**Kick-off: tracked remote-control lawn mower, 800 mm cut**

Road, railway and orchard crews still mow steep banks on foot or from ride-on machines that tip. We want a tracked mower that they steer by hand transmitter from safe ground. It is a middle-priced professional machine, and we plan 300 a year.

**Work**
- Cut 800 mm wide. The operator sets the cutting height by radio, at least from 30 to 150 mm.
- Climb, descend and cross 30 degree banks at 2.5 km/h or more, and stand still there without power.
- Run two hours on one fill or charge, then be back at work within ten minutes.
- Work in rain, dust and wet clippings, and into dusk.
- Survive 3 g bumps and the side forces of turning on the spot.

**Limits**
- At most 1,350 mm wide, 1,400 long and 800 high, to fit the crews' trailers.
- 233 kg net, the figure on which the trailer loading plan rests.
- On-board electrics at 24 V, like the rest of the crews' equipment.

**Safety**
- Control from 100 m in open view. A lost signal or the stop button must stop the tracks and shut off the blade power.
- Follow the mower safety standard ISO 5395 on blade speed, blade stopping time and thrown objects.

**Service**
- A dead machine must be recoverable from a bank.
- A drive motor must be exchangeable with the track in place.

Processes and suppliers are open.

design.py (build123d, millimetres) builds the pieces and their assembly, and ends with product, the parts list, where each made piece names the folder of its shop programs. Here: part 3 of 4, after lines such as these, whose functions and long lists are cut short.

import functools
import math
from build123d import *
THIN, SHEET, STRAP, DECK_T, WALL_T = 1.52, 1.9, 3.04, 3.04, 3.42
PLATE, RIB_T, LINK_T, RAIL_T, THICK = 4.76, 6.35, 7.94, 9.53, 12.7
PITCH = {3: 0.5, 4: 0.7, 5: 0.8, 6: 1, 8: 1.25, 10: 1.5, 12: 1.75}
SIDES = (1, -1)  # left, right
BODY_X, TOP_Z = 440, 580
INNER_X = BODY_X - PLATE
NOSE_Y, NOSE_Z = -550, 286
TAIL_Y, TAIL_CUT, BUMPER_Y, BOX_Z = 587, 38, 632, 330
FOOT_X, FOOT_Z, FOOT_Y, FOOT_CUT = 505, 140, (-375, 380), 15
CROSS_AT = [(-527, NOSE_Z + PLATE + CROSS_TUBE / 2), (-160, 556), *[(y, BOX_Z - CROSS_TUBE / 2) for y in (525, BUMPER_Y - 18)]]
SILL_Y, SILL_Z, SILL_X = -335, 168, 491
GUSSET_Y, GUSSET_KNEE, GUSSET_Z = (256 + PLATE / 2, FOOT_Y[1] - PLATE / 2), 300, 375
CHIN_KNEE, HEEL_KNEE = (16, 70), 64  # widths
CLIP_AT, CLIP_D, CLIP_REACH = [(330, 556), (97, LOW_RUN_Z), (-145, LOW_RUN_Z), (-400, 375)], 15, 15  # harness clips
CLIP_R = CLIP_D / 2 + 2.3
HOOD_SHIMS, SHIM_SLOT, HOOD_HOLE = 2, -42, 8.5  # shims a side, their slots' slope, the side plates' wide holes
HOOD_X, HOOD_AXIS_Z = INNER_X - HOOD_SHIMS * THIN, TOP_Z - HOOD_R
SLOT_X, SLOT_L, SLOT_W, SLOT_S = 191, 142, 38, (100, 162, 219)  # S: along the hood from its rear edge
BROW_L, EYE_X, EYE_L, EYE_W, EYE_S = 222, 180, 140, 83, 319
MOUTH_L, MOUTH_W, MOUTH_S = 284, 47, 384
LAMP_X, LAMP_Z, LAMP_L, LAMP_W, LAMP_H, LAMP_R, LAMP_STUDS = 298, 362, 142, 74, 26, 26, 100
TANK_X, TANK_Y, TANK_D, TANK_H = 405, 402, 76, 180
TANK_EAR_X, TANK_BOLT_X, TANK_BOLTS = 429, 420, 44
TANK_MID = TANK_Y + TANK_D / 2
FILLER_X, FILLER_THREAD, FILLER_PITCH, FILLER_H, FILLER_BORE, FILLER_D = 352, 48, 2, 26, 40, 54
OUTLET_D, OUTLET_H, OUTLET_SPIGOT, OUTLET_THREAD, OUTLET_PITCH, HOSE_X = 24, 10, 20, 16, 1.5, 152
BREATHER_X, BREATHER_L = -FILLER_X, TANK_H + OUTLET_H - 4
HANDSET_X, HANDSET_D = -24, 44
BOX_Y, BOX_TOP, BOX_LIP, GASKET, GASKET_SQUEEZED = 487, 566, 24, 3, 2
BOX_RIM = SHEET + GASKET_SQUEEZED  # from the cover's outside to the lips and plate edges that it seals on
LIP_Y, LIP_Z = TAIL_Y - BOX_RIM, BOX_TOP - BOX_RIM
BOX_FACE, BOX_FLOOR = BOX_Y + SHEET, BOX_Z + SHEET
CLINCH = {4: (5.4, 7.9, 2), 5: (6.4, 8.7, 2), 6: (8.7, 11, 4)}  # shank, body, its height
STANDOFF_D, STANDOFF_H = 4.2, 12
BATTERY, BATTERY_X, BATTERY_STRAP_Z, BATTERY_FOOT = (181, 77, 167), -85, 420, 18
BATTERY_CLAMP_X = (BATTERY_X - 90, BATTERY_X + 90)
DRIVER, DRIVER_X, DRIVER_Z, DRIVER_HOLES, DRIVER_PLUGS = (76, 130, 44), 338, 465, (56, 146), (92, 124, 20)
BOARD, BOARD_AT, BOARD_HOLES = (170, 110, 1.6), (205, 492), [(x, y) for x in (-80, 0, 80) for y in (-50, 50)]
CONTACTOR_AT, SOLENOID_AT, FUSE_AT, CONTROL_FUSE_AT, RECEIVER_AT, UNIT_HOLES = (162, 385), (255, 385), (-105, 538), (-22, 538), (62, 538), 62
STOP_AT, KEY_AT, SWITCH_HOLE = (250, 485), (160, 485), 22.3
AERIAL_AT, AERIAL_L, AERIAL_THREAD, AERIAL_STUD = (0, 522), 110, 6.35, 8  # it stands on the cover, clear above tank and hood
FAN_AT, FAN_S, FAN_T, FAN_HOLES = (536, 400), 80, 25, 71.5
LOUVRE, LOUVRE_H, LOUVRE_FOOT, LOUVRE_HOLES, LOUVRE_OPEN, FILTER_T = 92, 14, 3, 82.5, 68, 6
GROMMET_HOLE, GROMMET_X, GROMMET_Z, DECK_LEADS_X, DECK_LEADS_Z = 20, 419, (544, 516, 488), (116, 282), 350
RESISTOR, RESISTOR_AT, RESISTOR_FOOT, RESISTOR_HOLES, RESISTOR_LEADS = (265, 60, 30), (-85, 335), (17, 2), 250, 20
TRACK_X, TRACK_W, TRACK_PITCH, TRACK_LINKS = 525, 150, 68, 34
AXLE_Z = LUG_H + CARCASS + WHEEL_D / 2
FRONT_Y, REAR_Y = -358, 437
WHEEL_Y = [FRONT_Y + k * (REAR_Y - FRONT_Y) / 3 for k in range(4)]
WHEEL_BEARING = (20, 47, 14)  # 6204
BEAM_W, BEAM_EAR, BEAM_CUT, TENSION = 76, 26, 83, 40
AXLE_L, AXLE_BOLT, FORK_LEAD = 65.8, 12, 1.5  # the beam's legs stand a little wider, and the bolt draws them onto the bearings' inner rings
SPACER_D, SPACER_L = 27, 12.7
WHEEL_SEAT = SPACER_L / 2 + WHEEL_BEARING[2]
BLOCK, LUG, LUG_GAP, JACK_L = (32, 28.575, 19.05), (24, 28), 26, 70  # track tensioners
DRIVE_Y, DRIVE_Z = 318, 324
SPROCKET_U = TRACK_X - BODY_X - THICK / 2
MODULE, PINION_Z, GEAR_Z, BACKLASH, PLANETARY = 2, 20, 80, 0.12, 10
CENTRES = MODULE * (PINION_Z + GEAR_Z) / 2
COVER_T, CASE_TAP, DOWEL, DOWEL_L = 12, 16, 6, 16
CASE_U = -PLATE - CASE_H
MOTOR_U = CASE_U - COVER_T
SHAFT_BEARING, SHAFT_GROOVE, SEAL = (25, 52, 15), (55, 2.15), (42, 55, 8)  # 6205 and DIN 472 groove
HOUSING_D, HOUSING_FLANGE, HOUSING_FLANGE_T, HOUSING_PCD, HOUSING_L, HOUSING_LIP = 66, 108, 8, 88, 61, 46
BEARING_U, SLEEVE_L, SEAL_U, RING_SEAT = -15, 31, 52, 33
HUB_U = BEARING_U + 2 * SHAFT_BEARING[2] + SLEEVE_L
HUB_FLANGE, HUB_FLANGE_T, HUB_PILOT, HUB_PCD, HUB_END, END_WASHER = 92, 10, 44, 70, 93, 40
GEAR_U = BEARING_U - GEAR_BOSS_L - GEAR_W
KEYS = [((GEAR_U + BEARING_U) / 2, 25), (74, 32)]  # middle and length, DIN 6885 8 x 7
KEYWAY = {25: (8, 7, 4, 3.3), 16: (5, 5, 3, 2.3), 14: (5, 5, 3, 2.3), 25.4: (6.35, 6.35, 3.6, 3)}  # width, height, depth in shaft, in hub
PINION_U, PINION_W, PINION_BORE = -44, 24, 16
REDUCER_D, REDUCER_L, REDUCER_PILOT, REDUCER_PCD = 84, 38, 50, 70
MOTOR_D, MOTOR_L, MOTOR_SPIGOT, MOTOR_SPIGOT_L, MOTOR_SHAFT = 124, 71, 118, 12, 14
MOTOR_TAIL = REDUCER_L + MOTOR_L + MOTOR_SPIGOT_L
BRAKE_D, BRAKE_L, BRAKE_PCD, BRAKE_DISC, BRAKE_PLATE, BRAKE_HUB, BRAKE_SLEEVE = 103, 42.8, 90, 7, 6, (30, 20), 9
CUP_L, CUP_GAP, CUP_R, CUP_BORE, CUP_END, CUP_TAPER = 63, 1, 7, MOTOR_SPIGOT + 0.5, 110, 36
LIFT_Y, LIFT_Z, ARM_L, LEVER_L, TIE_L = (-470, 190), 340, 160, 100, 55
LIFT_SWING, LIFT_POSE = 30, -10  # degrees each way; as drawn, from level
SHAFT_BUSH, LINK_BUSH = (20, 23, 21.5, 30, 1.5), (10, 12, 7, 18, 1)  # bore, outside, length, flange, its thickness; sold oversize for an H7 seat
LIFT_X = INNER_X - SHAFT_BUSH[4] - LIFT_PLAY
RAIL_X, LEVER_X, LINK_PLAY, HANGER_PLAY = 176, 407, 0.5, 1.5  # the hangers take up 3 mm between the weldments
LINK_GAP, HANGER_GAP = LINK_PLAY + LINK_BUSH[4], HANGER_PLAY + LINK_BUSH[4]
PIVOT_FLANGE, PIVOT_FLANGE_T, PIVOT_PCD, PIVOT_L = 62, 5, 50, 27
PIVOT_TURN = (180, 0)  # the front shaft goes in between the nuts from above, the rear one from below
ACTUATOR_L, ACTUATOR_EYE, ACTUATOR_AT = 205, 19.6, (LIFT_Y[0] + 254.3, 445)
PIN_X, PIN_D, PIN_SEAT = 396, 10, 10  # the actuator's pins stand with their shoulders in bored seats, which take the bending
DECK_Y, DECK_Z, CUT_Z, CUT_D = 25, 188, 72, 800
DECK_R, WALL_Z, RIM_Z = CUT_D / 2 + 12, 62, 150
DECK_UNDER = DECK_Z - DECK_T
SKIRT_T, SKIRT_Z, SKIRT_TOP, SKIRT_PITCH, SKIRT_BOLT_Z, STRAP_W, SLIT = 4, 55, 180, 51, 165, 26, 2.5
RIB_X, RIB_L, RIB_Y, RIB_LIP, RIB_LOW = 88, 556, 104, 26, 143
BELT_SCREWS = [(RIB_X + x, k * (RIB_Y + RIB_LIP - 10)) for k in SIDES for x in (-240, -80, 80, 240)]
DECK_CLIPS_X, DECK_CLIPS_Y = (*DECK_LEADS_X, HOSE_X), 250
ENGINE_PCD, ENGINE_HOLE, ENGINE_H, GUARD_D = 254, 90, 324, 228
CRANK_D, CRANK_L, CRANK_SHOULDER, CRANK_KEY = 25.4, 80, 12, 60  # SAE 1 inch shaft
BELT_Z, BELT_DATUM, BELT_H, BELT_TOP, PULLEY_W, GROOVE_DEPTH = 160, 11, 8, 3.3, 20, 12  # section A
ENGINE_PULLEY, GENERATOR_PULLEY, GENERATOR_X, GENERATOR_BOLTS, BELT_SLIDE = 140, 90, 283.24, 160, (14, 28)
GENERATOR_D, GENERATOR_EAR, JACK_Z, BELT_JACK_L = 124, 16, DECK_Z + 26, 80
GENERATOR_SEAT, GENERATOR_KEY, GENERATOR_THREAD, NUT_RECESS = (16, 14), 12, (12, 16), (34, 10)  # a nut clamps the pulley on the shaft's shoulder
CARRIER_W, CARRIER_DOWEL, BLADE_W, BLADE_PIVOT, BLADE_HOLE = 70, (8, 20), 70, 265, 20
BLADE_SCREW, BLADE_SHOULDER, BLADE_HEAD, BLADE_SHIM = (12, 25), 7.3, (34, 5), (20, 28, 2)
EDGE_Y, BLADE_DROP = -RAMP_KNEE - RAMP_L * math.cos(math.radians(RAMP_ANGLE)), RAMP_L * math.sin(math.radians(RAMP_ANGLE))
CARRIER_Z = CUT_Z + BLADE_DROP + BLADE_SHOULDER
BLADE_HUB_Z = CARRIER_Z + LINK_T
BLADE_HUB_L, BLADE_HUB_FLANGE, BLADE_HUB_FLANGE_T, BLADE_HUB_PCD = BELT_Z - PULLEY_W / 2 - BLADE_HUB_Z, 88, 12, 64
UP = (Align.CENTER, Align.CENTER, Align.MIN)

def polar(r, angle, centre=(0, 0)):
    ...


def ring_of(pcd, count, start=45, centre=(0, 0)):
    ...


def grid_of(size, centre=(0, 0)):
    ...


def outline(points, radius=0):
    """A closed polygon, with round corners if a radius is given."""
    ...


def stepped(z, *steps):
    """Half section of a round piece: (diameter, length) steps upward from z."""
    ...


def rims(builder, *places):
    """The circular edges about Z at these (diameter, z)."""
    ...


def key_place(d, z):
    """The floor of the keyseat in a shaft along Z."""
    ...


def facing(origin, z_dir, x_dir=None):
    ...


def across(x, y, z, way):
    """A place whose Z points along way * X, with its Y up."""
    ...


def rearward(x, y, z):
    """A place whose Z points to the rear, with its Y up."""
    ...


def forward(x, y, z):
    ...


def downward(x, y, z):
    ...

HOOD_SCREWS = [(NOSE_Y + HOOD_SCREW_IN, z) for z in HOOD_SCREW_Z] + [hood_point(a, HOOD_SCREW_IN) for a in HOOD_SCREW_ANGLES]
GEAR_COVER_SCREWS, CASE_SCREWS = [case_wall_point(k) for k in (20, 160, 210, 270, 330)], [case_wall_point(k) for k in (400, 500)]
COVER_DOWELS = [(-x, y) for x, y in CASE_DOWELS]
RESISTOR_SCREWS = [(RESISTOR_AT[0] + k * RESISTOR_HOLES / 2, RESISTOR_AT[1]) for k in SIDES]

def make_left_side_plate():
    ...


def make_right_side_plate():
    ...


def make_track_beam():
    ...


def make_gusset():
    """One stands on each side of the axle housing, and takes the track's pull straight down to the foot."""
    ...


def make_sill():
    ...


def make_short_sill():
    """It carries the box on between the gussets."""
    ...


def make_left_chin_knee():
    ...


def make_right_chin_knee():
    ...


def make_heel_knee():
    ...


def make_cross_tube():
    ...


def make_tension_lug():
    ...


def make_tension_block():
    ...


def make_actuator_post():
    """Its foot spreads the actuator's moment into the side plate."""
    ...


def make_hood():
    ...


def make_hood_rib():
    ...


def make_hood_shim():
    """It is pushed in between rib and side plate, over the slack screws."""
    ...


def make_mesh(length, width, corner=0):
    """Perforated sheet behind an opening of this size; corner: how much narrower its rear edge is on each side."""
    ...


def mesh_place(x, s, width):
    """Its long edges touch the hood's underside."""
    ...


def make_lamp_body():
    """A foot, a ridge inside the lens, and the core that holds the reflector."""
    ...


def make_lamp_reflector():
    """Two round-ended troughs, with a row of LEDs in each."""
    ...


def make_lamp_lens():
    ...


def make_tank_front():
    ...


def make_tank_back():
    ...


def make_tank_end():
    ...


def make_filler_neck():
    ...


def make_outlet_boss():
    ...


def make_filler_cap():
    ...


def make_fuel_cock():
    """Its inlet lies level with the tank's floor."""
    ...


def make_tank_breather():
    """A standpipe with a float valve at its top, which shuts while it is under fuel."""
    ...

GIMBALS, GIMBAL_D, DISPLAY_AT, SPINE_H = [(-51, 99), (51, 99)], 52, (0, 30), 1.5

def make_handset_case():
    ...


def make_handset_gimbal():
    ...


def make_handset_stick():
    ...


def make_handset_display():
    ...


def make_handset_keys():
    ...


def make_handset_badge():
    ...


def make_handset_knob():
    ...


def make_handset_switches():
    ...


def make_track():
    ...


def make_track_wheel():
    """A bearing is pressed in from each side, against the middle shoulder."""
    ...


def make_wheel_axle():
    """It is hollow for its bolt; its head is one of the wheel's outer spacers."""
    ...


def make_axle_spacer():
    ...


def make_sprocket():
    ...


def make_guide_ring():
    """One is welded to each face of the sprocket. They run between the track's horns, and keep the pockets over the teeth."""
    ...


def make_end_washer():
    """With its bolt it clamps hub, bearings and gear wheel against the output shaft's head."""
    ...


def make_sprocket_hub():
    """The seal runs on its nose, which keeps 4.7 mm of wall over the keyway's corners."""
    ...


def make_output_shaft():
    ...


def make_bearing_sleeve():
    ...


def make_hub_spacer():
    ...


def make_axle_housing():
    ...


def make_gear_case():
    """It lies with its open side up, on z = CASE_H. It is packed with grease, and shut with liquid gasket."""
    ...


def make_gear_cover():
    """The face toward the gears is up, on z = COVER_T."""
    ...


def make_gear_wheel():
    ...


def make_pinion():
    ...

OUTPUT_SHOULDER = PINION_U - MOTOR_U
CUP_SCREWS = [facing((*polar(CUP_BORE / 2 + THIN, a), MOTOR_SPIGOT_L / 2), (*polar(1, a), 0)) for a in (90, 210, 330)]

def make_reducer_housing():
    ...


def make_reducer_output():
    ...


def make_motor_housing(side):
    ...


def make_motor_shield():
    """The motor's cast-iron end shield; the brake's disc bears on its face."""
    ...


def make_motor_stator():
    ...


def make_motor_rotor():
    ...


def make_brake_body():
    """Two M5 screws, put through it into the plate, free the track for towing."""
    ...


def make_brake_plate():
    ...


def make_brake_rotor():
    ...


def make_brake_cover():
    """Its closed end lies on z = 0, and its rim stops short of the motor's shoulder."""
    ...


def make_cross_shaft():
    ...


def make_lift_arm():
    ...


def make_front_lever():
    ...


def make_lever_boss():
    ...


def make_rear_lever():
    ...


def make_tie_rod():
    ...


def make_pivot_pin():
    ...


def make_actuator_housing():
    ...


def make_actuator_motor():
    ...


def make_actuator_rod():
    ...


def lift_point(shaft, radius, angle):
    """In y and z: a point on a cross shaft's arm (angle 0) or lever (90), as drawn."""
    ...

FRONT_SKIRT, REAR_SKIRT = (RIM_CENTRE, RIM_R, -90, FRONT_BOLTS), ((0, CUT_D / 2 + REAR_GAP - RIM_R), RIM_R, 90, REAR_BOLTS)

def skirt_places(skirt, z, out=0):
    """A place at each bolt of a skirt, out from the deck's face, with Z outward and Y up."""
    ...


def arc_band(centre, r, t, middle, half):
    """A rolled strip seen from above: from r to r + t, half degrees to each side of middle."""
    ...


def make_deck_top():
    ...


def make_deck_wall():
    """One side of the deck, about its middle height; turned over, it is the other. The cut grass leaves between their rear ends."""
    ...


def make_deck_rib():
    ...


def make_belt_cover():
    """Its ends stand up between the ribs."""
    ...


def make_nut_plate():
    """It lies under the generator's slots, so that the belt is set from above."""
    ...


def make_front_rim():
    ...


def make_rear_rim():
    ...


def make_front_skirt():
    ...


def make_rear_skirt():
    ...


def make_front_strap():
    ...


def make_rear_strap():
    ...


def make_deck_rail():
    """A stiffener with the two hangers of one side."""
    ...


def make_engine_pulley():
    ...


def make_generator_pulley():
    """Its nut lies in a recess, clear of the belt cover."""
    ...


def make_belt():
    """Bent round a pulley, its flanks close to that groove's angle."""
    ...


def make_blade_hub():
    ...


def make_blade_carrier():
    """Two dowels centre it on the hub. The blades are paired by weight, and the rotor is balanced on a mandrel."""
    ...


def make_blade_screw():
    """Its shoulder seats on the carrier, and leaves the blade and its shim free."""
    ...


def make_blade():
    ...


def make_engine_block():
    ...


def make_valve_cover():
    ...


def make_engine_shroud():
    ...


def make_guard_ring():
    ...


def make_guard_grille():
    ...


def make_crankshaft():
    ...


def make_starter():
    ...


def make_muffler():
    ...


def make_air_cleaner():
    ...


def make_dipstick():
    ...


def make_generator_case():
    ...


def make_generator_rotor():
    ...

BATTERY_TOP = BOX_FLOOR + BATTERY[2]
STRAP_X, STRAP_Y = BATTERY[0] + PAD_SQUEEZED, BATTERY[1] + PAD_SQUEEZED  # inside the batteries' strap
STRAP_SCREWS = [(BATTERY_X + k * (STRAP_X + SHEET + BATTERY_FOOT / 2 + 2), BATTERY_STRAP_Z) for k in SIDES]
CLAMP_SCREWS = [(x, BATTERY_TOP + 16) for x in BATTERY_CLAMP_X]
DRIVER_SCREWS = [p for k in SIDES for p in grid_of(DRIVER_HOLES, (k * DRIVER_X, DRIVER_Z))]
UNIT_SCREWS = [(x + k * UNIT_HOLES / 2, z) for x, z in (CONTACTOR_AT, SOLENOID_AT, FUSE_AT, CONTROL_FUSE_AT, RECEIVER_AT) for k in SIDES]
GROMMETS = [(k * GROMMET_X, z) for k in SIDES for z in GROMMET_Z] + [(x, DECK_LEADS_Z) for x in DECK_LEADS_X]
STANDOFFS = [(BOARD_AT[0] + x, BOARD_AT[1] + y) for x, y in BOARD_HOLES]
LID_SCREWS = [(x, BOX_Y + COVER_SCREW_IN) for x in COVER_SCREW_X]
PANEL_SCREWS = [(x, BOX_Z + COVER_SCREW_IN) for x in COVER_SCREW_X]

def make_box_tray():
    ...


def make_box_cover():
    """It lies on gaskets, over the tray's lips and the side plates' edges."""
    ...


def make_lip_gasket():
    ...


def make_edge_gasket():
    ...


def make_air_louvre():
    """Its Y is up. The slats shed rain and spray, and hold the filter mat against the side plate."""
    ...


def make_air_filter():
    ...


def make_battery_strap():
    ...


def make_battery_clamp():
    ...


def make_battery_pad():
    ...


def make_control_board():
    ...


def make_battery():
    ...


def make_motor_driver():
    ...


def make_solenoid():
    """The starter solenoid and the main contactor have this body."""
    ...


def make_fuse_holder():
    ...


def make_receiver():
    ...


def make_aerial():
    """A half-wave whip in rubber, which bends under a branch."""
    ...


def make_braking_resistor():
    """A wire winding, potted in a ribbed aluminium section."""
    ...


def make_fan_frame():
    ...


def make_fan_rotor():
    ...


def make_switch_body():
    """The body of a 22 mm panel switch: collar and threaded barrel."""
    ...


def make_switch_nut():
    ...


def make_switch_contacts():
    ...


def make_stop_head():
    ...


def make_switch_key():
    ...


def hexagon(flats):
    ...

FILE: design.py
@functools.cache
def make_screw(kind, d, length):
    """Heads: cap ISO 4762, button ISO 7380, collar ISO 7380-2, hex ISO 4017, flange DIN 6921."""
    with BuildPart() as screw:
        revolve(stepped(-length, (d, length)), Axis.Z)
        chamfer(rims(screw, (d, -length)), min(0.12 * d, 0.6))
        if kind == "cap":
            Cylinder({3: 5.5, 4: 7, 5: 8.5, 6: 10}[d] / 2, d, align=UP)
            extrude(Pos(0, 0, d) * hexagon(d - 1 if d > 3 else 2.5), -0.55 * d, mode=Mode.SUBTRACT)
        elif kind in ("button", "collar"):
            r, k, key = {4: (3.8, 2.2, 2.5), 5: (4.75, 2.75, 3), 6: (5.25, 3.3, 4), 10: (8.75, 5.5, 6)}[d]
            with BuildSketch(Plane.XZ):
                with BuildLine():
                    Polyline((0.65 * key, k), (0, k), (0, 0), (r, 0), (r, 0.15 * k))
                    RadiusArc((r, 0.15 * k), (0.65 * key, k), -1.15 * r)
                make_face()
            revolve(axis=Axis.Z)
            if kind == "collar":
                revolve(stepped(0, {6: (13.6, 1.2)}[d]), Axis.Z)
            extrude(Pos(0, 0, k) * hexagon(key), -0.65 * k, mode=Mode.SUBTRACT)
        elif kind == "hex":
            flats, k = {8: (13, 5.3), 10: (16, 6.4), 12: (18, 7.5)}[d]
            extrude(hexagon(flats), k)
        else:
            flats, k, flange, edge = {6: (10, 6.6, 14.2, 1.1), 8: (13, 8.1, 18, 1.2), 10: (15, 9.2, 22.3, 1.5), 12: (16, 11.5, 26.6, 1.8)}[round(d + 0.4 * (d > 11))]
            extrude(hexagon(flats), k)
            revolve(Plane.XZ * outline([(0, 0), (flange / 2, 0), (flange / 2, edge), (flats / 2, edge + 0.22 * (flange - flats)), (0, 2 * edge)]), Axis.Z)
    return screw.part


def make_nut(d, flats, height, collar=0):
    with BuildPart() as nut:
        extrude(hexagon(flats), height)
        if collar:
            with Locations((0, 0, height)):
                Cone(0.47 * flats, 0.4 * flats, collar, align=UP)
        Hole(d / 2)
    return nut.part


def make_flange_nut(d, flats, height, flange, edge):
    """DIN 6923."""
    with BuildPart() as nut:
        extrude(hexagon(flats), height)
        revolve(Plane.XZ * outline([(0, 0), (flange / 2, 0), (flange / 2, edge), (flats / 2, 2 * edge), (0, 2 * edge)]), Axis.Z)
        Hole(d / 2)
    return nut.part


def make_shoulder_screw(length):
    with BuildPart() as screw:
        revolve(stepped(-13, (8, 10.2), (6.25, 2.8), (10, length - 2), (9.4, 2), (16, 7)), Axis.Z)
        chamfer(rims(screw, (8, -13), (16, length + 7)), 0.7)
        extrude(Pos(0, 0, length + 7) * hexagon(5), -4.2, mode=Mode.SUBTRACT)
    return screw.part


def make_ring(bore, d, height, z=0):
    with BuildPart() as ring:
        revolve(stepped(z, (d, height)), Axis.Z)
        Hole(bore / 2)
    return ring.part


def make_inner_ring(bore, d, width):
    return make_ring(bore, bore + 0.32 * (d - bore), width)


def make_outer_ring(bore, d, width):
    """With its balls and seals."""
    with BuildPart() as ring:
        add(make_ring(d - 0.32 * (d - bore), d, width))
        add(make_ring(bore + 0.32 * (d - bore) + 0.1, d, width - 0.6, 0.3))
    return ring.part


def make_bush(bore, d, length, flange, t):
    with BuildPart() as bush:
        revolve(stepped(t - length, (d, length - t), (flange, t)), Axis.Z)
        chamfer(rims(bush, (d, t - length)), 0.45)
        Hole(bore / 2)
    return bush.part


def make_key(d, length):
    with BuildPart() as key:
        with BuildSketch():
            SlotOverall(length, KEYWAY[d][0])
        extrude(amount=KEYWAY[d][1])
        chamfer(key.edges().group_by(Axis.Z)[-1], 0.3)
    return key.part


def make_circlip(groove, width, t, inside):
    """DIN 472 in a bore, DIN 471 on a shaft."""
    way = -1 if inside else 1
    with BuildPart() as clip:
        with BuildSketch():
            add(arc_band((0, 0), groove / 2 - width * inside, width, 90, 168))
            with Locations(*[polar(groove / 2 + way * width * 0.8, a) for a in (252, 288)]):
                Circle(width * 0.7)
                Circle(width * 0.3, mode=Mode.SUBTRACT)
        extrude(amount=t, dir=(0, 0, 1))
    return clip.part


def make_seal():
    r, h, w = SEAL[0] / 2, (SEAL[1] - SEAL[0]) / 2, SEAL[2]
    ring = [(0.93, 0), (1, 0.1), (1, 0.9), (0.93, 1), (0.76, 1), (0.72, 0.95), (0.72, 0.28)]
    lip = [(0.3, 0.28), (0.25, 0.42), (0.3, 0.56), (0.36, 0.88), (0.23, 0.95), (0, 0.72), (0.2, 0.28), (0, 0.1), (0, 0.04), (0.22, 0)]
    with BuildPart() as seal:
        revolve(Plane.XZ * outline([(r + a * h, b * w) for a, b in ring] + [(r + a * w, b * w) for a, b in lip]), Axis.Z)
    return seal.part


def make_clinch_nut(d):
    with BuildPart() as nut:
        revolve(stepped(-0.9, (CLINCH[d][0], 0.9), CLINCH[d][1:]), Axis.Z)
        Hole(d / 2)
    return nut.part


def make_dowel(d, length):
    with BuildPart() as dowel:
        Cylinder(d / 2, length, align=UP)
        chamfer(dowel.edges().filter_by(GeomType.CIRCLE), d / 10)
    return dowel.part


def make_grommet():
    """Its skin is pierced, and stretches tight round the lead or sleeved loom."""
    with BuildPart() as grommet:
        revolve(stepped(-4, (23, 2), (GROMMET_HOLE, 2), (23, 2)), Axis.Z)
        fillet(rims(grommet, *[(23, z) for z in (-4, -2, 0, 2)]), 0.7)
        revolve(stepped(-4, (16, 2.6), (6, 0.8), (16, 2.6)), Axis.Z, mode=Mode.SUBTRACT)
    return grommet.part


def make_cable_clip():
    """A rubber-lined P-clip; its screw stands at the origin and the cables run along X."""
    with BuildPart() as clip:
        with BuildSketch(Plane.YZ):
            with Locations((CLIP_REACH, CLIP_R)):
                Circle(CLIP_R)
            with Locations((-6, 0)):
                Rectangle(CLIP_REACH + 6, 1.8, align=Align.MIN)
            with Locations((CLIP_REACH, CLIP_R)):
                Circle(CLIP_D / 2, mode=Mode.SUBTRACT)
        extrude(amount=6, both=True)
        Cylinder(4.3 / 2, 1.8, align=UP, mode=Mode.SUBTRACT)
    return clip.part


# ---------------------------------------------------------------- places
def at_u(u, *spots):
    """Places on both track drives, left first."""
    return [across(s * BODY_X, DRIVE_Y, DRIVE_Z, s) * Pos(x, y, u) for s in SIDES for x, y in spots or [(0, 0)]]


def on(places, *locals_):
    return [place * local for place in places for local in locals_]


def both_sides(x, spots, way=1):
    """Places at x and -x for each (y, z), left first; Z points outward, or inward if way is -1."""
    return [across(s * x, y, z, s * way) for s in SIDES for y, z in spots]


def on_shaft(shaft, x, angle):
    return [across(s * x, LIFT_Y[shaft], LIFT_Z, 1) * Rot(0, 0, LIFT_POSE + angle - 90) for s in SIDES]


def on_wall(spots, out=0):
    """Places on the inside of the box's front wall."""
    return [rearward(x, BOX_FACE + out, z) for x, z in spots]


if __name__ == "__main__":
    FLIP = Rot(180, 0, 0)
    tank = Pos(0, TANK_MID, TOP_Z)
    tank_turned = Pos(0, TANK_MID, TOP_Z - TANK_H) * FLIP
    handset = forward(HANDSET_X, TANK_MID - HANDSET_D / 2, TOP_Z)
    lamps = [forward(s * LAMP_X, NOSE_Y, LAMP_Z) for s in SIDES]
    wheels = both_sides(TRACK_X, [(y, AXLE_Z) for y in WHEEL_Y])
    wheel_bearings = on(wheels, Pos(0, 0, -WHEEL_SEAT), Pos(0, 0, SPACER_L / 2))
    blocks = [across(s * TRACK_X + k * BEAM_W / 2, y, AXLE_Z, k) for y in (FRONT_Y, REAR_Y) for k in SIDES for s in SIDES]
    # Each axle bolt goes in from outside, the rollers' first.
    axle_ends = lambda ys, out, way: [across(s * (TRACK_X + way * (BEAM_W / 2 + out)), y, AXLE_Z, s * way) for s in SIDES for y in ys]
    axles = ((WHEEL_Y[1:3], 0), ((FRONT_Y, REAR_Y), BLOCK[2]))
    # A tensioner's place is the tip of its screw, with Z along the screw toward the middle of the beam.
    jacks = [facing((s * TRACK_X + k * (BEAM_W / 2 + LUG[0] / 2), y + way * BLOCK[0] / 2, AXLE_Z), (0, way, 0), (k, 0, 0))
             for y, way in ((FRONT_Y, 1), (REAR_Y, -1)) for k in SIDES for s in SIDES]
    shaft_bearings = on(at_u(0), Pos(0, 0, BEARING_U), Pos(0, 0, HUB_U - SHAFT_BEARING[2]))
    motors = at_u(MOTOR_U, (0, CENTRES))
    meshing = on(motors, Rot(0, 0, 180 / PINION_Z))
    brakes = on(motors, Pos(0, 0, -MOTOR_TAIL) * Rot(0, 180, 0))
    cups = on(motors, Pos(0, 0, MOTOR_SPIGOT_L - MOTOR_TAIL - CUP_L))
    arm_pins, tie_pins = [lift_point(k, ARM_L, 0) for k in (0, 1)], [lift_point(k, TIE_L, 90) for k in (0, 1)]
    rod_pin, shaft_ends = lift_point(0, LEVER_L, 90), [(y, LIFT_Z) for y in LIFT_Y]
    reach = Vector(0, rod_pin[0] - ACTUATOR_AT[0], rod_pin[1] - ACTUATOR_AT[1])
    actuator_x, extended = PIN_X - 10, reach.length - ACTUATOR_L
    actuators = [facing((s * actuator_x, *ACTUATOR_AT), reach, Vector(1, 0, 0).cross(reach)) for s in SIDES]
    deck, engine, generator = Pos(0, DECK_Y), Pos(0, DECK_Y, DECK_Z), Pos(GENERATOR_X, DECK_Y, DECK_Z)
    blades = [Pos(0, DECK_Y, CUT_Z) * Rot(0, 0, a) for a in (0, 180)]
    blade_pivots = on(blades, Pos(BLADE_PIVOT, 0, BLADE_DROP + BLADE_SHOULDER))
    belt_screws = [deck * downward(x, y, RIB_LOW - THIN) for x, y in BELT_SCREWS]
    skirt_screws = [deck * p for skirt in (FRONT_SKIRT, REAR_SKIRT) for p in skirt_places(skirt, SKIRT_BOLT_Z, SKIRT_T + STRAP)]
    skirt_nuts = on(skirt_screws, Pos(0, 0, -STRAP - SKIRT_T - WALL_T - 0.03) * FLIP)
    tank_screws = [tank * Pos(x, y, STRAP) for x, y in grid_of((2 * TANK_BOLT_X, TANK_BOLTS))]
    pivots = [across(s * BODY_X, y, LIFT_Z, s) * Rot(0, 0, turn) for s in SIDES for y, turn in zip(LIFT_Y, PIVOT_TURN)]
    pivot_screws = on(pivots, *[Pos(*p, PIVOT_FLANGE_T) for p in ring_of(PIVOT_PCD, 3, 90)])
    aerial = Pos(*AERIAL_AT, BOX_TOP)
    cup_screws = on(cups, *[Pos(0, 0, CUP_L - MOTOR_SPIGOT_L) * p for p in CUP_SCREWS])
    cover_screws = [Pos(x, y, BOX_TOP) for x, y in LID_SCREWS] + [rearward(x, TAIL_Y, z) for x, z in PANEL_SCREWS]
    slot_meshes = [mesh_place(k * SLOT_X, s, SLOT_W) for s in SLOT_S for k in SIDES]
    fan, stop, key_switch = across(-INNER_X, *FAN_AT, 1), rearward(STOP_AT[0], TAIL_Y, STOP_AT[1]), rearward(KEY_AT[0], TAIL_Y, KEY_AT[1])
    clips = both_sides(INNER_X, [(y, z - CLIP_REACH) for y, z in CLIP_AT], -1)
    deck_clips = [Pos(x - CLIP_REACH, DECK_CLIPS_Y, DECK_Z) * Rot(0, 0, -90) for x in DECK_CLIPS_X]
    pads = [forward(x, BOX_FACE + STRAP_Y, BATTERY_STRAP_Z) for x in BATTERY_CLAMP_X]
    pads += [across(BATTERY_X + s * STRAP_X, BOX_FACE + BATTERY[1] / 2, BATTERY_STRAP_Z, -s) for s in SIDES]
    cock, breather = (downward(x, TANK_MID, TOP_Z - TANK_H - OUTLET_H) for x in (0, BREATHER_X))
    louvres = both_sides(BODY_X, [FAN_AT])

    def each(piece, places):
        return [place * piece for place in places]

    assembly = Compound(children=[
        Location() * make_left_side_plate(),  # Left side plate-1
        Location() * make_right_side_plate(),  # Right side plate-1
        *each(make_cross_tube(), [Pos(0, y, z) for y, z in CROSS_AT]),  # Cross tube
        Location() * make_box_tray(),  # Box tray-1

        *each(make_track_beam(), [Pos(s * TRACK_X, 0, AXLE_Z) for s in SIDES]),  # Track beam
        *each(make_gusset(), [facing((s * BODY_X, y + s * PLATE / 2, FOOT_Z + PLATE), (0, -s, 0), (s, 0, 0)) for s in SIDES for y in GUSSET_Y]),  # Gusset
        *each(make_sill(), [Pos(0, (SILL_Y + GUSSET_Y[0] - PLATE / 2) / 2) * Rot(0, 0, a) for a in (0, 180)]),  # Sill
        *each(make_short_sill(), [Pos(0, sum(GUSSET_Y) / 2) * Rot(0, 0, a) for a in (0, 180)]),  # Short sill
        Location() * make_left_chin_knee(),  # Left chin knee-1
        Location() * make_right_chin_knee(),  # Right chin knee-1
        *each(make_heel_knee(), [Pos(s * (INNER_X - HEEL_KNEE / 2), 0) for s in SIDES]),  # Heel knee
        *each(make_tension_lug(), on(jacks, Pos(0, 0, LUG_GAP + THICK / 2))),  # Tension lug
        *each(make_actuator_post(), both_sides(PIN_X, [ACTUATOR_AT])),  # Actuator post
        Location() * make_hood(),  # Hood-1
        *each(make_hood_rib(), [Pos(s * (HOOD_X - RIB_T / 2), 0) for s in SIDES]),  # Hood rib
        *each(make_hood_shim(), [Pos(s * (HOOD_X + (k + 0.5) * THIN), 0) for k in range(HOOD_SHIMS) for s in SIDES]),  # Hood shim
        *each(make_mesh(SLOT_L, SLOT_W), slot_meshes),  # Slot mesh
        mesh_place(0, SLOT_S[2], SLOT_W) * make_mesh(BROW_L - 8, SLOT_W),  # Middle mesh-1
        *each(make_mesh(EYE_L, EYE_W), [mesh_place(s * EYE_X, EYE_S, EYE_W) for s in SIDES]),  # Eye mesh
        mesh_place(0, MOUTH_S, MOUTH_W) * make_mesh(MOUTH_L, MOUTH_W, 70),  # Front mesh-1
        *each(make_screw("collar", 6, 16), both_sides(BODY_X, HOOD_SCREWS)),  # Hood screw
        *each(make_lamp_body(), lamps),  # Lamp body
        *each(make_lamp_reflector(), lamps),  # Lamp reflector
        *each(make_lamp_lens(), lamps),  # Lamp lens
        *each(make_nut(5, 8, 4.7, 1.5), on(lamps, *[Pos(k * LAMP_STUDS / 2, 0, -SHEET) * FLIP for k in SIDES])),  # Lamp nut
        tank * make_tank_front(),  # Tank front-1
        tank_turned * make_tank_back(),  # Tank back-1
        *each(make_tank_end(), [tank, tank * Rot(0, 0, 180)]),  # Tank end
        tank * Pos(FILLER_X, 0) * make_filler_neck(),  # Filler neck-1
        tank * Pos(FILLER_X, 0, FILLER_H) * make_filler_cap(),  # Filler cap-1
        *each(make_outlet_boss(), [tank_turned * Pos(x, 0) for x in (0, BREATHER_X)]),  # Outlet boss
        cock * make_fuel_cock(),  # Fuel cock-1
        breather * make_tank_breather(),  # Tank breather-1
        *each(make_screw("button", 6, 12), tank_screws),  # Tank screw
        *each(make_clinch_nut(6), on(tank_screws, Pos(0, 0, -STRAP - PLATE) * FLIP)),  # Tank nut
        handset * make_handset_case(),  # Transmitter case-1
        *each(make_handset_gimbal(), [handset * Pos(*p) for p in GIMBALS]),  # Transmitter gimbal
        *each(make_handset_stick(), [handset * Pos(*p) for p in GIMBALS]),  # Transmitter stick
        handset * Pos(*DISPLAY_AT, 2) * make_handset_display(),  # Transmitter display-1
        *each(make_handset_keys(), [handset * Pos(s * 42, DISPLAY_AT[1], 2) for s in SIDES]),  # Transmitter keys
        handset * Pos(0, 113, SPINE_H) * make_handset_badge(),  # Transmitter plate-1
        *each(make_handset_knob(), [handset * Pos(s * 11, 140, SPINE_H) for s in SIDES]),  # Transmitter knob
        *each(make_handset_switches(), [handset * Pos(s * 53, 138) * Rot(0, 0, -12 * s) for s in SIDES]),  # Transmitter switches
        *each(make_track(), [Pos(s * TRACK_X, 0) for s in SIDES]),  # Track
        *each(make_track_wheel(), wheels),  # Track wheel
        *each(make_outer_ring(*WHEEL_BEARING), wheel_bearings),  # Wheel bearing outer
        *each(make_inner_ring(*WHEEL_BEARING), wheel_bearings),  # Wheel bearing inner
        *each(make_wheel_axle(), wheels),  # Wheel axle
        *each(make_axle_spacer(), on(wheels, *[Pos(0, 0, z) for z in (-SPACER_L / 2, WHEEL_SEAT)])),  # Axle spacer
        *each(make_screw("hex", AXLE_BOLT, 100), axle_ends(*axles[0], 1)),  # Roller bolt
        *each(make_tension_block(), blocks),  # Tension block
        *each(make_screw("hex", AXLE_BOLT, 140), axle_ends(*axles[1], 1)),  # Idler bolt
        *each(make_nut(AXLE_BOLT, 18, 10.8, 3.6), [p for axle in axles for p in axle_ends(*axle, -1)]),  # Axle nut
        *each(make_screw("hex", 10, JACK_L), on(jacks, Pos(0, 0, JACK_L))),  # Tension screw
        *each(make_nut(10, 16, 8.4), on(jacks, Pos(0, 0, LUG_GAP + THICK))),  # Tension nut
        *each(make_axle_housing(), at_u(0)),  # Axle housing
        *each(make_outer_ring(*SHAFT_BEARING), shaft_bearings),  # Shaft bearing outer
        *each(make_inner_ring(*SHAFT_BEARING), shaft_bearings),  # Shaft bearing inner
        *each(make_bearing_sleeve(), at_u(BEARING_U + SHAFT_BEARING[2])),  # Bearing sleeve
        *each(make_circlip(SHAFT_GROOVE[0], 4.7, 2, True), at_u(HUB_U)),  # Housing circlip
        *each(make_seal(), on(at_u(SEAL_U + SEAL[2]), FLIP)),  # Shaft seal
        *each(make_screw("flange", 8, 25), at_u(HOUSING_FLANGE_T, *ring_of(HOUSING_PCD, 4))),  # Housing bolt
        *each(make_gear_case(), on(at_u(-PLATE), Rot(0, 180, 0))),  # Gear case
        *each(make_dowel(DOWEL, DOWEL_L), at_u(CASE_U - DOWEL_L / 2, *COVER_DOWELS)),  # Case dowel
        *each(make_gear_cover(), at_u(MOTOR_U)),  # Gear cover
        *each(make_screw("cap", 6, 60), at_u(0, *CASE_SCREWS)),  # Case screw
        *each(make_screw("cap", 6, 25), on(at_u(MOTOR_U, *GEAR_COVER_SCREWS), FLIP)),  # Gear cover screw
        *each(make_output_shaft(), at_u(0)),  # Output shaft
        *each(make_key(25, KEYS[0][1]), on(at_u(0), key_place(25, KEYS[0][0]).location)),  # Gear key
        *each(make_key(25, KEYS[1][1]), on(at_u(0), key_place(25, KEYS[1][0]).location)),  # Hub key
        *each(make_gear_wheel(), at_u(GEAR_U)),  # Gear wheel
        *each(make_hub_spacer(), at_u(HUB_U)),  # Hub spacer
        *each(make_sprocket_hub(), at_u(0)),  # Sprocket hub
        *each(make_end_washer(), at_u(HUB_END)),  # End washer
        *each(make_screw("flange", 10, 30), at_u(HUB_END + LINK_T)),  # Hub bolt
        *each(make_sprocket(), at_u(SPROCKET_U)),  # Sprocket
        *each(make_guide_ring(), on(at_u(SPROCKET_U), Pos(0, 0, -LINK_T), Pos(0, 0, THICK))),  # Guide ring
        *each(make_screw("flange", 10, 25), at_u(SPROCKET_U + THICK, *ring_of(HUB_PCD, 4))),  # Sprocket bolt
        *each(make_reducer_housing(), motors),  # Reducer housing
        *each(make_reducer_output(), meshing),  # Reducer output
        motors[0] * make_motor_housing(1),  # Left motor housing-1
        motors[1] * make_motor_housing(-1),  # Right motor housing-1
        *each(make_motor_shield(), motors),  # Motor shield
        *each(make_motor_stator(), motors),  # Motor stator
        *each(make_motor_rotor(), motors),  # Motor rotor
        *each(make_screw("cap", 6, 16), at_u(CASE_U - 6.5, *ring_of(REDUCER_PCD, 4, 0, (0, CENTRES)))),  # Motor screw
        *each(make_key(PINION_BORE, 20), on(meshing, key_place(PINION_BORE, OUTPUT_SHOULDER + PINION_W / 2).location)),  # Pinion key
        *each(make_pinion(), on(meshing, Pos(0, 0, OUTPUT_SHOULDER))),  # Pinion
        *each(make_circlip(15.2, 2.2, 1, False), on(meshing, Pos(0, 0, OUTPUT_SHOULDER + PINION_W))),  # Pinion circlip
        *each(make_key(MOTOR_SHAFT, 16), on(motors, key_place(MOTOR_SHAFT, -MOTOR_TAIL - BRAKE_HUB[1] / 2).location)),  # Brake key
        *each(make_brake_body(), brakes),  # Brake body
        *each(make_brake_plate(), brakes),  # Brake plate
        *each(make_brake_rotor(), on(brakes, Rot(0, 0, 180))),  # Brake rotor
        *each(make_screw("cap", 5, 50), on(brakes, *[Pos(x, y, BRAKE_L) for x, y in ring_of(BRAKE_PCD, 3, 90)])),  # Brake screw
        *each(make_brake_cover(), cups),  # Brake cover
        *each(make_screw("button", 4, 8), cup_screws),  # Brake cover screw
        *each(make_cross_shaft(), [across(0, y, z, 1) for y, z in shaft_ends]),  # Cross shaft
        *each(make_lift_arm(), [p for k in (0, 1) for p in on_shaft(k, RAIL_X - HANGER_GAP - LINK_T / 2, 0)]),  # Lift arm
        *each(make_front_lever(), on_shaft(0, LEVER_X + THICK / 2, 90)),  # Front lever
        *each(make_lever_boss(), both_sides(PIN_X, [rod_pin])),  # Lever boss
        *each(make_rear_lever(), on_shaft(1, LEVER_X + THICK / 2, 90)),  # Rear lever
        *each(make_bush(*SHAFT_BUSH), [p for end in shaft_ends for p in both_sides(LIFT_X, [end])]),  # Shaft bush
        *each(make_pivot_pin(), pivots),  # Pivot pin
        *each(make_screw("button", 6, 16), pivot_screws),  # Pivot screw
        *each(make_clinch_nut(6), on(pivot_screws, Pos(0, 0, -PIVOT_FLANGE_T - PLATE) * FLIP)),  # Pivot nut
        *each(make_bush(*LINK_BUSH), [p for pin in arm_pins for p in both_sides(RAIL_X - HANGER_GAP, [pin])]),  # Arm bush
        *each(make_shoulder_screw(12), both_sides(RAIL_X, arm_pins, -1)),  # Hanger pin
        *each(make_tie_rod(), both_sides(LEVER_X - LINK_GAP - LINK_T / 2, [((tie_pins[0][0] + tie_pins[1][0]) / 2, tie_pins[0][1])])),  # Tie rod
        *each(make_bush(*LINK_BUSH), both_sides(LEVER_X - LINK_GAP, tie_pins)),  # Tie rod bush
        *each(make_shoulder_screw(10), both_sides(LEVER_X, tie_pins, -1)),  # Tie rod pin
        *each(make_actuator_housing(), actuators),  # Actuator housing
        *each(make_actuator_motor(), actuators),  # Actuator motor
        *each(make_actuator_rod(), on(actuators, Pos(0, 0, extended))),  # Actuator rod
        *each(make_shoulder_screw(30), both_sides(PIN_X + PIN_SEAT, [rod_pin, ACTUATOR_AT], -1)),  # Actuator pin
        deck * make_deck_top(),  # Deck top-1
        *each(make_deck_wall(), [deck * Pos(0, 0, (WALL_Z + DECK_UNDER) / 2) * Rot(0, a, 0) for a in (0, 180)]),  # Deck wall
        deck * make_front_rim(),  # Front rim-1
        deck * make_rear_rim(),  # Rear rim-1
        *each(make_deck_rail(), [Pos(s * (RAIL_X + RAIL_T / 2), 0) for s in SIDES]),  # Deck rail
        *each(make_deck_rib(), [deck * Pos(RIB_X, 0) * Rot(0, 0, a) for a in (0, 180)]),  # Deck rib
        deck * make_front_skirt(),  # Front skirt-1
        deck * make_front_strap(),  # Front strap-1
        deck * make_rear_skirt(),  # Rear skirt-1
        deck * make_rear_strap(),  # Rear strap-1
        *each(make_screw("collar", 6, 20), skirt_screws),  # Skirt screw
        *each(make_nut(6, 10, 5.2, 1.8), skirt_nuts),  # Skirt nut
        engine * make_engine_block(),  # Engine block-1
        engine * make_valve_cover(),  # Valve cover-1
        engine * make_engine_shroud(),  # Engine shroud-1
        engine * make_guard_ring(),  # Fan guard ring-1
        engine * make_guard_grille(),  # Fan guard grille-1
        engine * make_starter(),  # Starter motor-1
        engine * make_muffler(),  # Muffler-1
        engine * make_air_cleaner(),  # Air cleaner-1
        engine * make_dipstick(),  # Oil filler cap-1
        engine * make_crankshaft(),  # Crankshaft-1
        *each(make_screw("flange", 10, 25), [downward(x, y, DECK_UNDER) for x, y in ring_of(ENGINE_PCD, 4, 45, (0, DECK_Y))]),  # Engine bolt
        engine * key_place(CRANK_D, -(CRANK_L + CRANK_SHOULDER) / 2).location * make_key(CRANK_D, CRANK_KEY),  # Crankshaft key-1
        Pos(0, DECK_Y, BELT_Z) * make_engine_pulley(),  # Engine pulley-1
        Pos(0, DECK_Y, BLADE_HUB_Z) * make_blade_hub(),  # Blade hub-1
        Pos(0, DECK_Y, CARRIER_Z) * make_blade_carrier(),  # Blade carrier-1
        *each(make_dowel(*CARRIER_DOWEL), [Pos(x, y, CARRIER_Z + 1) for x, y in ring_of(BLADE_HUB_PCD, 2, 0, (0, DECK_Y))]),  # Carrier dowel
        downward(0, DECK_Y, CARRIER_Z) * make_screw("flange", 11.11, 44.45),  # Crankshaft bolt-1
        *each(make_screw("flange", 10, 20), [downward(x, y, CARRIER_Z) for x, y in ring_of(BLADE_HUB_PCD, 2, 90, (0, DECK_Y))]),  # Carrier screw
        *each(make_blade(), blades),  # Blade
        *each(make_ring(*BLADE_SHIM), on(blades, Pos(BLADE_PIVOT, 0, BLADE_DROP + PLATE))),  # Blade shim
        *each(make_blade_screw(), on(blade_pivots, FLIP)),  # Blade screw
        *each(make_nut(BLADE_SCREW[0], 18, 10.8, 3.6), on(blade_pivots, Pos(0, 0, LINK_T))),  # Blade nut
        generator * make_generator_case(),  # Generator case-1
        generator * make_generator_rotor(),  # Generator rotor-1
        generator * Pos(0, 0, -DECK_T - RIB_T) * make_nut_plate(),  # Nut plate-1
        *each(make_screw("flange", 8, 30), [generator * Pos(0, k * GENERATOR_BOLTS / 2, GENERATOR_EAR) for k in SIDES]),  # Generator bolt
        across(GENERATOR_X - GENERATOR_D / 2 - BELT_JACK_L, DECK_Y, JACK_Z, -1) * make_screw("hex", 8, BELT_JACK_L),  # Belt screw-1
        across(RAIL_X, DECK_Y, JACK_Z, -1) * make_nut(8, 13, 6.8),  # Belt nut-1
        generator * key_place(GENERATOR_SEAT[0], -CRANK_SHOULDER - GENERATOR_SEAT[1] / 2).location * make_key(GENERATOR_SEAT[0], GENERATOR_KEY),  # Generator key-1
        Pos(GENERATOR_X, DECK_Y, BELT_Z) * make_generator_pulley(),  # Generator pulley-1
        downward(GENERATOR_X, DECK_Y, BELT_Z - PULLEY_W / 2 + NUT_RECESS[1]) * make_flange_nut(GENERATOR_THREAD[0], 18, 12, 26, 1.8),  # Generator nut-1
        Pos(0, DECK_Y, BELT_Z) * make_belt(),  # Belt-1
        deck * make_belt_cover(),  # Belt cover-1
        *each(make_screw("button", 6, 12), belt_screws),  # Belt cover screw
        *each(make_clinch_nut(6), on(belt_screws, Pos(0, 0, -THIN - STRAP) * FLIP)),  # Rib nut
        *each(make_clinch_nut(4), [forward(x, BOX_Y, z) for x, z in STRAP_SCREWS + CLAMP_SCREWS + DRIVER_SCREWS + UNIT_SCREWS]),  # Wall nut
        *each(make_clinch_nut(5), on(cover_screws, Pos(0, 0, -BOX_RIM - SHEET) * FLIP)),  # Cover nut
        *each(make_ring(3, STANDOFF_D, STANDOFF_H), on_wall(STANDOFFS, -SHEET)),  # Standoff
        *each(make_grommet(), on_wall(GROMMETS)),  # Grommet
        fan * make_fan_frame(),  # Fan frame-1
        fan * make_fan_rotor(),  # Fan rotor-1
        *each(make_screw("cap", 4, 30), [fan * Pos(x, y, FAN_T) for x, y in grid_of((FAN_HOLES, FAN_HOLES))]),  # Fan screw
        *each(make_air_louvre(), louvres),  # Air louvre
        *each(make_air_filter(), louvres),  # Air filter
        *each(make_screw("button", 4, 8), on(louvres, *[Pos(x, y, LOUVRE_FOOT) for x, y in grid_of((LOUVRE_HOLES, LOUVRE_HOLES))])),  # Louvre screw
        *each(make_battery(), [Pos(BATTERY_X + k * BATTERY[0] / 2, BOX_FACE + BATTERY[1] / 2, BOX_FLOOR) for k in SIDES]),  # Battery
        Pos(BATTERY_X, BOX_FACE, BATTERY_STRAP_Z) * make_battery_strap(),  # Battery strap-1
        *each(make_battery_pad(), pads),  # Battery pad
        *each(make_battery_clamp(), [Pos(x, BOX_FACE, BATTERY_TOP) for x in BATTERY_CLAMP_X]),  # Battery clamp
        *each(make_motor_driver(), on_wall([(s * DRIVER_X, DRIVER_Z) for s in SIDES])),  # Motor driver
        *each(make_braking_resistor(), both_sides(INNER_X, [RESISTOR_AT], -1)),  # Braking resistor
        *each(make_screw("button", 5, 8), both_sides(INNER_X - RESISTOR_FOOT[1], RESISTOR_SCREWS, -1)),  # Resistor screw
        *each(make_solenoid(), on_wall([CONTACTOR_AT])),  # Main contactor
        *each(make_solenoid(), on_wall([SOLENOID_AT])),  # Starter solenoid
        *each(make_fuse_holder(), on_wall([FUSE_AT])),  # Main fuse
        *each(make_fuse_holder(), on_wall([CONTROL_FUSE_AT])),  # Control fuse
        *each(make_receiver(), on_wall([RECEIVER_AT])),  # Receiver
        *each(make_screw("button", 4, 6), on_wall(STRAP_SCREWS + CLAMP_SCREWS, SHEET) + on_wall(DRIVER_SCREWS + UNIT_SCREWS, 2)),  # Wall screw
        *each(make_control_board(), on_wall([BOARD_AT], STANDOFF_H - SHEET)),  # Control board
        *each(make_screw("cap", 3, 8), on_wall(STANDOFFS, STANDOFF_H - SHEET + BOARD[2])),  # Board screw
        *each(make_lip_gasket(), [Pos(0, LID_SCREWS[0][1], LIP_Z), rearward(0, LIP_Y, PANEL_SCREWS[0][1])]),  # Lip gasket
        *each(make_edge_gasket(), [Pos(s * (BODY_X - PLATE / 2), 0) for s in SIDES]),  # Edge gasket
        Location() * make_box_cover(),  # Box cover-1
        *each(make_screw("button", 5, 10), cover_screws),  # Cover screw
        stop * make_switch_body(),  # Stop button body-1
        stop * make_stop_head(),  # Stop button head-1
        stop * make_switch_contacts(),  # Stop button contacts-1
        stop * make_switch_nut(),  # Stop button nut-1
        key_switch * make_switch_body(),  # Key switch body-1
        key_switch * make_switch_key(),  # Key switch key-1
        key_switch * make_switch_contacts(),  # Key switch contacts-1
        key_switch * make_switch_nut(),  # Key switch nut-1
        aerial * make_aerial(),  # Aerial-1
        aerial * Pos(0, 0, -SHEET) * FLIP * make_nut(AERIAL_THREAD, 8, 2),  # Aerial nut-1
        *each(make_cable_clip(), clips + deck_clips),  # Cable clip
        *each(make_screw("button", 4, 6), on(clips, Pos(0, 0, 1.8))),  # Clip screw
        *each(make_screw("button", 4, 8), on(deck_clips, Pos(0, 0, 1.8))),  # Deck screw
        *each(make_clinch_nut(4), on(deck_clips, Pos(0, 0, -DECK_T) * FLIP)),  # Deck nut
    ])

    # ------------------------------------------------------------ what the pieces are
    RED, BLACK, ZINC, STEEL = "#e8261f paint", "black paint", "zinc steel", "mild steel S235"
    ENGINE = "petrol engine 452 cc, vertical shaft 25.4 mm, electric start 24 V, fuel pump, governed to 2200 rpm, 6.4 kW"
    GEAR_MOTOR = "brushless planetary gearbox motor 24 V 800 W, 3000 rpm, 10:1, Hall sensors; tail shaft, iron end shield and lead-through for a brake"
    BRAKE = "spring-applied brake 8 N m, 24 V, bore 14, 103 x 42.8, with holes for release screws"
    ACTUATOR = "electric linear actuator 24 V, 3000 N, 6 mm/s, stroke 100, 10 mm eyes"
    GENERATOR = "generator 28 V 1500 W with rectifier and regulator"
    LAMP, HANDSET, FAN = "LED lamp 24 V 6 W, 142 x 74, IP67", "radio transmitter 2.4 GHz, 8 channels, with its battery", "brushless cooling fan 80 mm with closed corners, 24 V 2 W, IP55"
    STOP, KEY_SWITCH = "emergency stop switch 22 mm, latching mushroom head, 2 NC, 10 A", "panel key switch 22 mm, 2 positions, maintained, 2 NO"
    AERIAL, VENT = "half-wave whip aerial 2.4 GHz, 110 long, with sealed bulkhead socket and lead", "louvred filter grille 92 mm with washable mat, IP54"

    def made(material, finish, *names, **more):
        return {name: {"folder": name.lower().replace(" ", "_"), "material": material, "finish": finish, **more} for name in names}

    def standard(name, *names, **more):
        return {n: {"bought": name, **more} for n in names}

    def unit(name, material, finish, grams, **more):
        return {"bought": name, "material": material, "finish": finish, "grams": grams, **more}

    def thread(male, d, start, end, pitch=None):
        return {"male": male, "d": d, "pitch": pitch or PITCH[d], "from": list(start), "to": list(end)}

    def tapped(d, depth, places):
        return [thread(False, d, p.position, (p * Pos(0, 0, -depth)).position) for p in places]

    def flange_bolt(d, length, grams, grade=8.8):
        return unit(f"hex flange bolt M{d} x {length} with locking patch, {grade}, DIN 6921", f"steel, class {grade}", ZINC, grams, threads=[thread(True, d, (0, 0, -2 * PITCH[d]), (0, 0, -length))])

    def collar_screw(length, grams):
        return unit(f"button head screw with collar M6 x {length}, ISO 7380-2, 10.9", "steel, class 10.9", ZINC, grams, threads=[thread(True, 6, (0, 0, -2 * PITCH[6]), (0, 0, -length))])

    def shoulder_screw(length, grams):
        return unit(f"shoulder screw 10 x {length}, M8, ISO 7379, 12.9", "alloy steel 12.9", "blackened steel", grams, threads=[thread(True, 8, (0, 0, -2.8), (0, 0, -13))])

    def key(d, length, grams, steel="steel C45"):
        return unit(f"parallel key DIN6885 A {KEYWAY[d][0]} x {KEYWAY[d][1]} x {length}, {steel}", steel, "bright steel", grams)

    def circlip(name, grams):
        return unit(name, "spring steel", "blackened spring steel", grams, flexible=True)

    def ball_bearing(number, size, grams):
        return unit("sealed deep groove ball bearing {}-2RS, {} x {} x {}".format(number, *size), "bearing steel 100Cr6", "bright steel", grams)

    def bush(size, grams):
        return unit("flanged plain bush {} x {} x {}, flange {}, plastic".format(*size), "filled pa6 with solid lubricant", "dark grey plastic", grams)

    def mesh(size, grams):
        return unit(f"perforated steel sheet 0.9 mm, 3 mm square holes, {size}", STEEL, "#c81e1a paint", grams)

    shield_threads = tapped(5, 11, [downward(x, y, -MOTOR_TAIL) for x, y in ring_of(BRAKE_PCD, 3, 90)]) + tapped(4, 8, [Pos(0, 0, -MOTOR_TAIL) * p * Pos(0, 0, -THIN) for p in CUP_SCREWS])
    generator_thread = [thread(True, GENERATOR_THREAD[0], *[(0, 0, -CRANK_SHOULDER - GENERATOR_SEAT[1] - z) for z in (0, GENERATOR_THREAD[1])])]
    tank_thread = [thread(True, OUTLET_THREAD, (0, 0, 0), (0, 0, -OUTLET_H), OUTLET_PITCH)]
    switch_thread, switch_nut = [thread(True, 22, (0, 0, -13), (0, 0, -0.5), 1.5)], [thread(False, 22, (0, 0, -SHEET - 6), (0, 0, -SHEET), 1.5)]
    pieces = {
        **made("structural steel S355", RED, "Left side plate", "Right side plate", "Track beam", "Gusset", "Left chin knee", "Right chin knee", "Heel knee"),
        **made(STEEL, RED, "Cross tube", "Sill", "Short sill", "Tension lug", "Actuator post", "Hood rib"),
        **made("steel DC01", RED, "Hood", "Box tray", "Box cover"),
        **made("steel DC01", BLACK, "Tank front", "Tank back", "Tank end", "Belt cover"),
        **made("steel DC01", ZINC, "Battery strap", "Battery clamp"),

        **made(STEEL, BLACK, "Filler neck", "Outlet boss", "Cross shaft", "Lift arm", "Front lever", "Lever boss", "Rear lever", "Tie rod"),
        **made(STEEL, BLACK, "Deck top", "Deck wall", "Front rim", "Rear rim", "Deck rail", "Deck rib", "Front strap", "Rear strap"),
        **made("structural steel S355", ZINC, "Blade carrier", "End washer"),
        **made("structural steel S355", BLACK, "Sprocket", "Guide ring"),
        **made("wear steel 450 HB", "blackened steel", "Blade"),
        **made("rubber", "#4a433d rubber", "Front skirt", "Rear skirt"),
        **made("cast iron", "grey paint", "Track wheel"),
        **made(STEEL, ZINC, "Tension block", "Axle spacer", "Bearing sleeve", "Hub spacer", "Nut plate"),
        **made("steel C45", ZINC, "Wheel axle", "Axle housing", "Pivot pin", "Blade hub"),
        **made("alloy steel 42CrMo4", ZINC, "Sprocket hub"),
        **made("alloy steel 42CrMo4", "bright steel", "Output shaft", "Gear wheel", "Pinion"),
        **made("aluminium 6061-T6", BLACK, "Gear case", "Gear cover"),
        **made("aluminium 6061-T6", "aluminium", "Engine pulley", "Generator pulley"),
        **made("aluminium 3003-H14", "#39404d paint", "Brake cover"),
        **made("aluminium 5052-H32", "aluminium", "Hood shim"),
        **made("FR4", "green", "Control board"),
        "Slot mesh": mesh("154 x 50", 38), "Middle mesh": mesh("226 x 50", 56), "Eye mesh": mesh("152 x 95", 70), "Front mesh": mesh("296 x 59", 70),
        "Lamp body": unit(LAMP, "ABS", "#e0343a plastic", 130, threads=[thread(True, 5, (k * LAMP_STUDS / 2, 0, 0), (k * LAMP_STUDS / 2, 0, -11)) for k in SIDES]),
        "Lamp reflector": unit(LAMP, "ABS", "chrome", 30),
        "Lamp lens": unit(LAMP, "PC", "clear", 42),
        "Filler cap": unit("vented fuel cap M48 x 2 with seal and roll-over valve", "aluminium", "#1565b8 paint", 95, threads=[thread(False, FILLER_THREAD, (0, 0, -13), (0, 0, 0), FILLER_PITCH)]),
        "Fuel cock": unit("fuel cock M16 x 1.5 with sealing washer and strainer, hose 6 mm", "zinc", ZINC, 110, threads=tank_thread),
        "Tank breather": unit("tank breather M16 x 1.5 with sealing washer, standpipe and roll-over float valve", "aluminium", "aluminium", 42, threads=tank_thread),
        "Transmitter case": unit(HANDSET, "ABS", "white plastic", 480),
        "Transmitter gimbal": unit(HANDSET, "ABS", "black plastic", 25),
        "Transmitter stick": unit(HANDSET, "aluminium", "aluminium", 3),
        "Transmitter display": unit(HANDSET, "glass", "#646b5c plastic", 12),
        "Transmitter keys": unit(HANDSET, "ABS", "#5d93b3 plastic", 2),
        "Transmitter plate": unit(HANDSET, "ABS", "#62798a plastic", 4),
        "Transmitter knob": unit(HANDSET, "ABS", "black plastic", 1),
        "Transmitter switches": unit(HANDSET, "steel", "#8d959c paint", 8),
        "Track": unit("rubber track belt 150 x 68 x 34, steel cords and core bars", "rubber", "black rubber", 11500, flexible=True),
        "Wheel bearing outer": ball_bearing(6204, WHEEL_BEARING, 74), "Wheel bearing inner": ball_bearing(6204, WHEEL_BEARING, 32),
        "Shaft bearing outer": ball_bearing(6205, SHAFT_BEARING, 88), "Shaft bearing inner": ball_bearing(6205, SHAFT_BEARING, 40),
        "Housing circlip": circlip("bore circlip DIN 472 52 x 2, groove 55 x 2.15", 8.2),
        "Pinion circlip": circlip("shaft circlip DIN 471 16 x 1, groove 15.2 x 1.1", 0.76),
        "Shaft seal": unit("rotary shaft seal 42 x 55 x 8, type AS, nbr", "rubber", "black rubber", 15),
        "Generator bolt": flange_bolt(8, 30, 20.3), "Hood screw": collar_screw(16, 4.7), "Skirt screw": collar_screw(20, 5.4),
        "Generator nut": unit("flange nut M12, smooth, class 8, zinc plated, DIN 6923", "steel, class 8", ZINC, 22.3, threads=[thread(False, GENERATOR_THREAD[0], (0, 0, 0), (0, 0, 12))]),
        "Blade shim": unit("shim ring 20 x 28 x 2, steel, DIN 988", "steel strip, cold rolled", "bright steel", 4.7),
        "Blade screw": unit("shouldered bolt M12 x 25 for swinging mower blades with a 20 mm eye, hexagon socket, 10.9", "steel, class 10.9", ZINC, 66,
                            threads=[thread(True, BLADE_SCREW[0], (0, 0, -4), (0, 0, -BLADE_SCREW[1]))]),
        "Housing bolt": flange_bolt(8, 25, 18.7), "Hub bolt": flange_bolt(10, 30, 32.6), "Engine bolt": flange_bolt(10, 25, 30.1),
        "Sprocket bolt": flange_bolt(10, 25, 30.1, 10.9), "Carrier screw": flange_bolt(10, 20, 27.6, 10.9),
        "Crankshaft bolt": unit("blade bolt 7/16-20 UNF x 1-3/4, flanged, grade 8", "steel, class 10.9", ZINC, 55, threads=[thread(True, 11.11, (0, 0, -15), (0, 0, -44.45), 1.27)]),
        "Gear key": key(25, 25, 10.2, "alloy steel 42CrMo4"), "Hub key": key(25, 32, 13.3, "alloy steel 42CrMo4"),
        "Pinion key": key(16, 20, 3.7), "Generator key": key(16, GENERATOR_KEY, 2.1), "Brake key": key(14, 16, 2.9),
        "Crankshaft key": unit("parallel key 1/4 x 1/4 inch x 60, steel C45", "steel C45", "bright steel", 18.5),
        "Reducer housing": unit(GEAR_MOTOR, "aluminium and steel", "#23262c paint", 800, threads=tapped(6, 14, [Pos(*p) for p in ring_of(REDUCER_PCD, 4, 0)])),
        "Reducer output": unit(GEAR_MOTOR, "steel", "bright steel", 550),
        **dict.fromkeys(("Left motor housing", "Right motor housing"), unit(GEAR_MOTOR, "aluminium", "#23262c paint", 800)),
        "Motor shield": unit(GEAR_MOTOR, "cast iron", "bright steel", 900, threads=shield_threads),
        "Motor stator": unit(GEAR_MOTOR, "electrical steel and copper", "copper", 2100),
        "Motor rotor": unit(GEAR_MOTOR, "steel and magnets", "bright steel", 1000),
        "Brake body": unit(BRAKE, STEEL, ZINC, 1008), "Brake plate": unit(BRAKE, STEEL, "nitrided grey steel", 348),
        "Brake rotor": unit(BRAKE, "steel hub, aluminium disc with linings", "black linings", 144),
        "Shaft bush": bush(SHAFT_BUSH, 3.8), "Arm bush": bush(LINK_BUSH, 0.56), "Tie rod bush": bush(LINK_BUSH, 0.56),
        "Hanger pin": shoulder_screw(12, 21.6), "Tie rod pin": shoulder_screw(10, 20.4), "Actuator pin": shoulder_screw(30, 32.8),
        "Actuator housing": unit(ACTUATOR, "aluminium and zinc", "aluminium", 620),
        "Actuator motor": unit(ACTUATOR, "steel", ZINC, 460),
        "Actuator rod": unit(ACTUATOR, "stainless steel", "chrome", 277),
        "Engine block": unit(ENGINE, "aluminium", "#55585c paint", 15500, threads=tapped(10, 28, [downward(x, y, 0) for x, y in ring_of(ENGINE_PCD, 4)])),
        "Valve cover": unit(ENGINE, "aluminium", "aluminium", 300),
        "Engine shroud": unit(ENGINE, "PA6-GF30", "black plastic", 1100),
        "Fan guard ring": unit(ENGINE, "PA6-GF30", "#8c3a3c plastic", 150),
        "Fan guard grille": unit(ENGINE, "PA6-GF30", "#3b3a42 plastic", 90),
        "Starter motor": unit(ENGINE, "steel", BLACK, 2000),
        "Muffler": unit(ENGINE, "steel", "#2e2b2b paint", 2400),
        "Air cleaner": unit(ENGINE, "PA6-GF30", "black plastic", 1200),
        "Oil filler cap": unit(ENGINE, "PA6", "yellow plastic", 30),
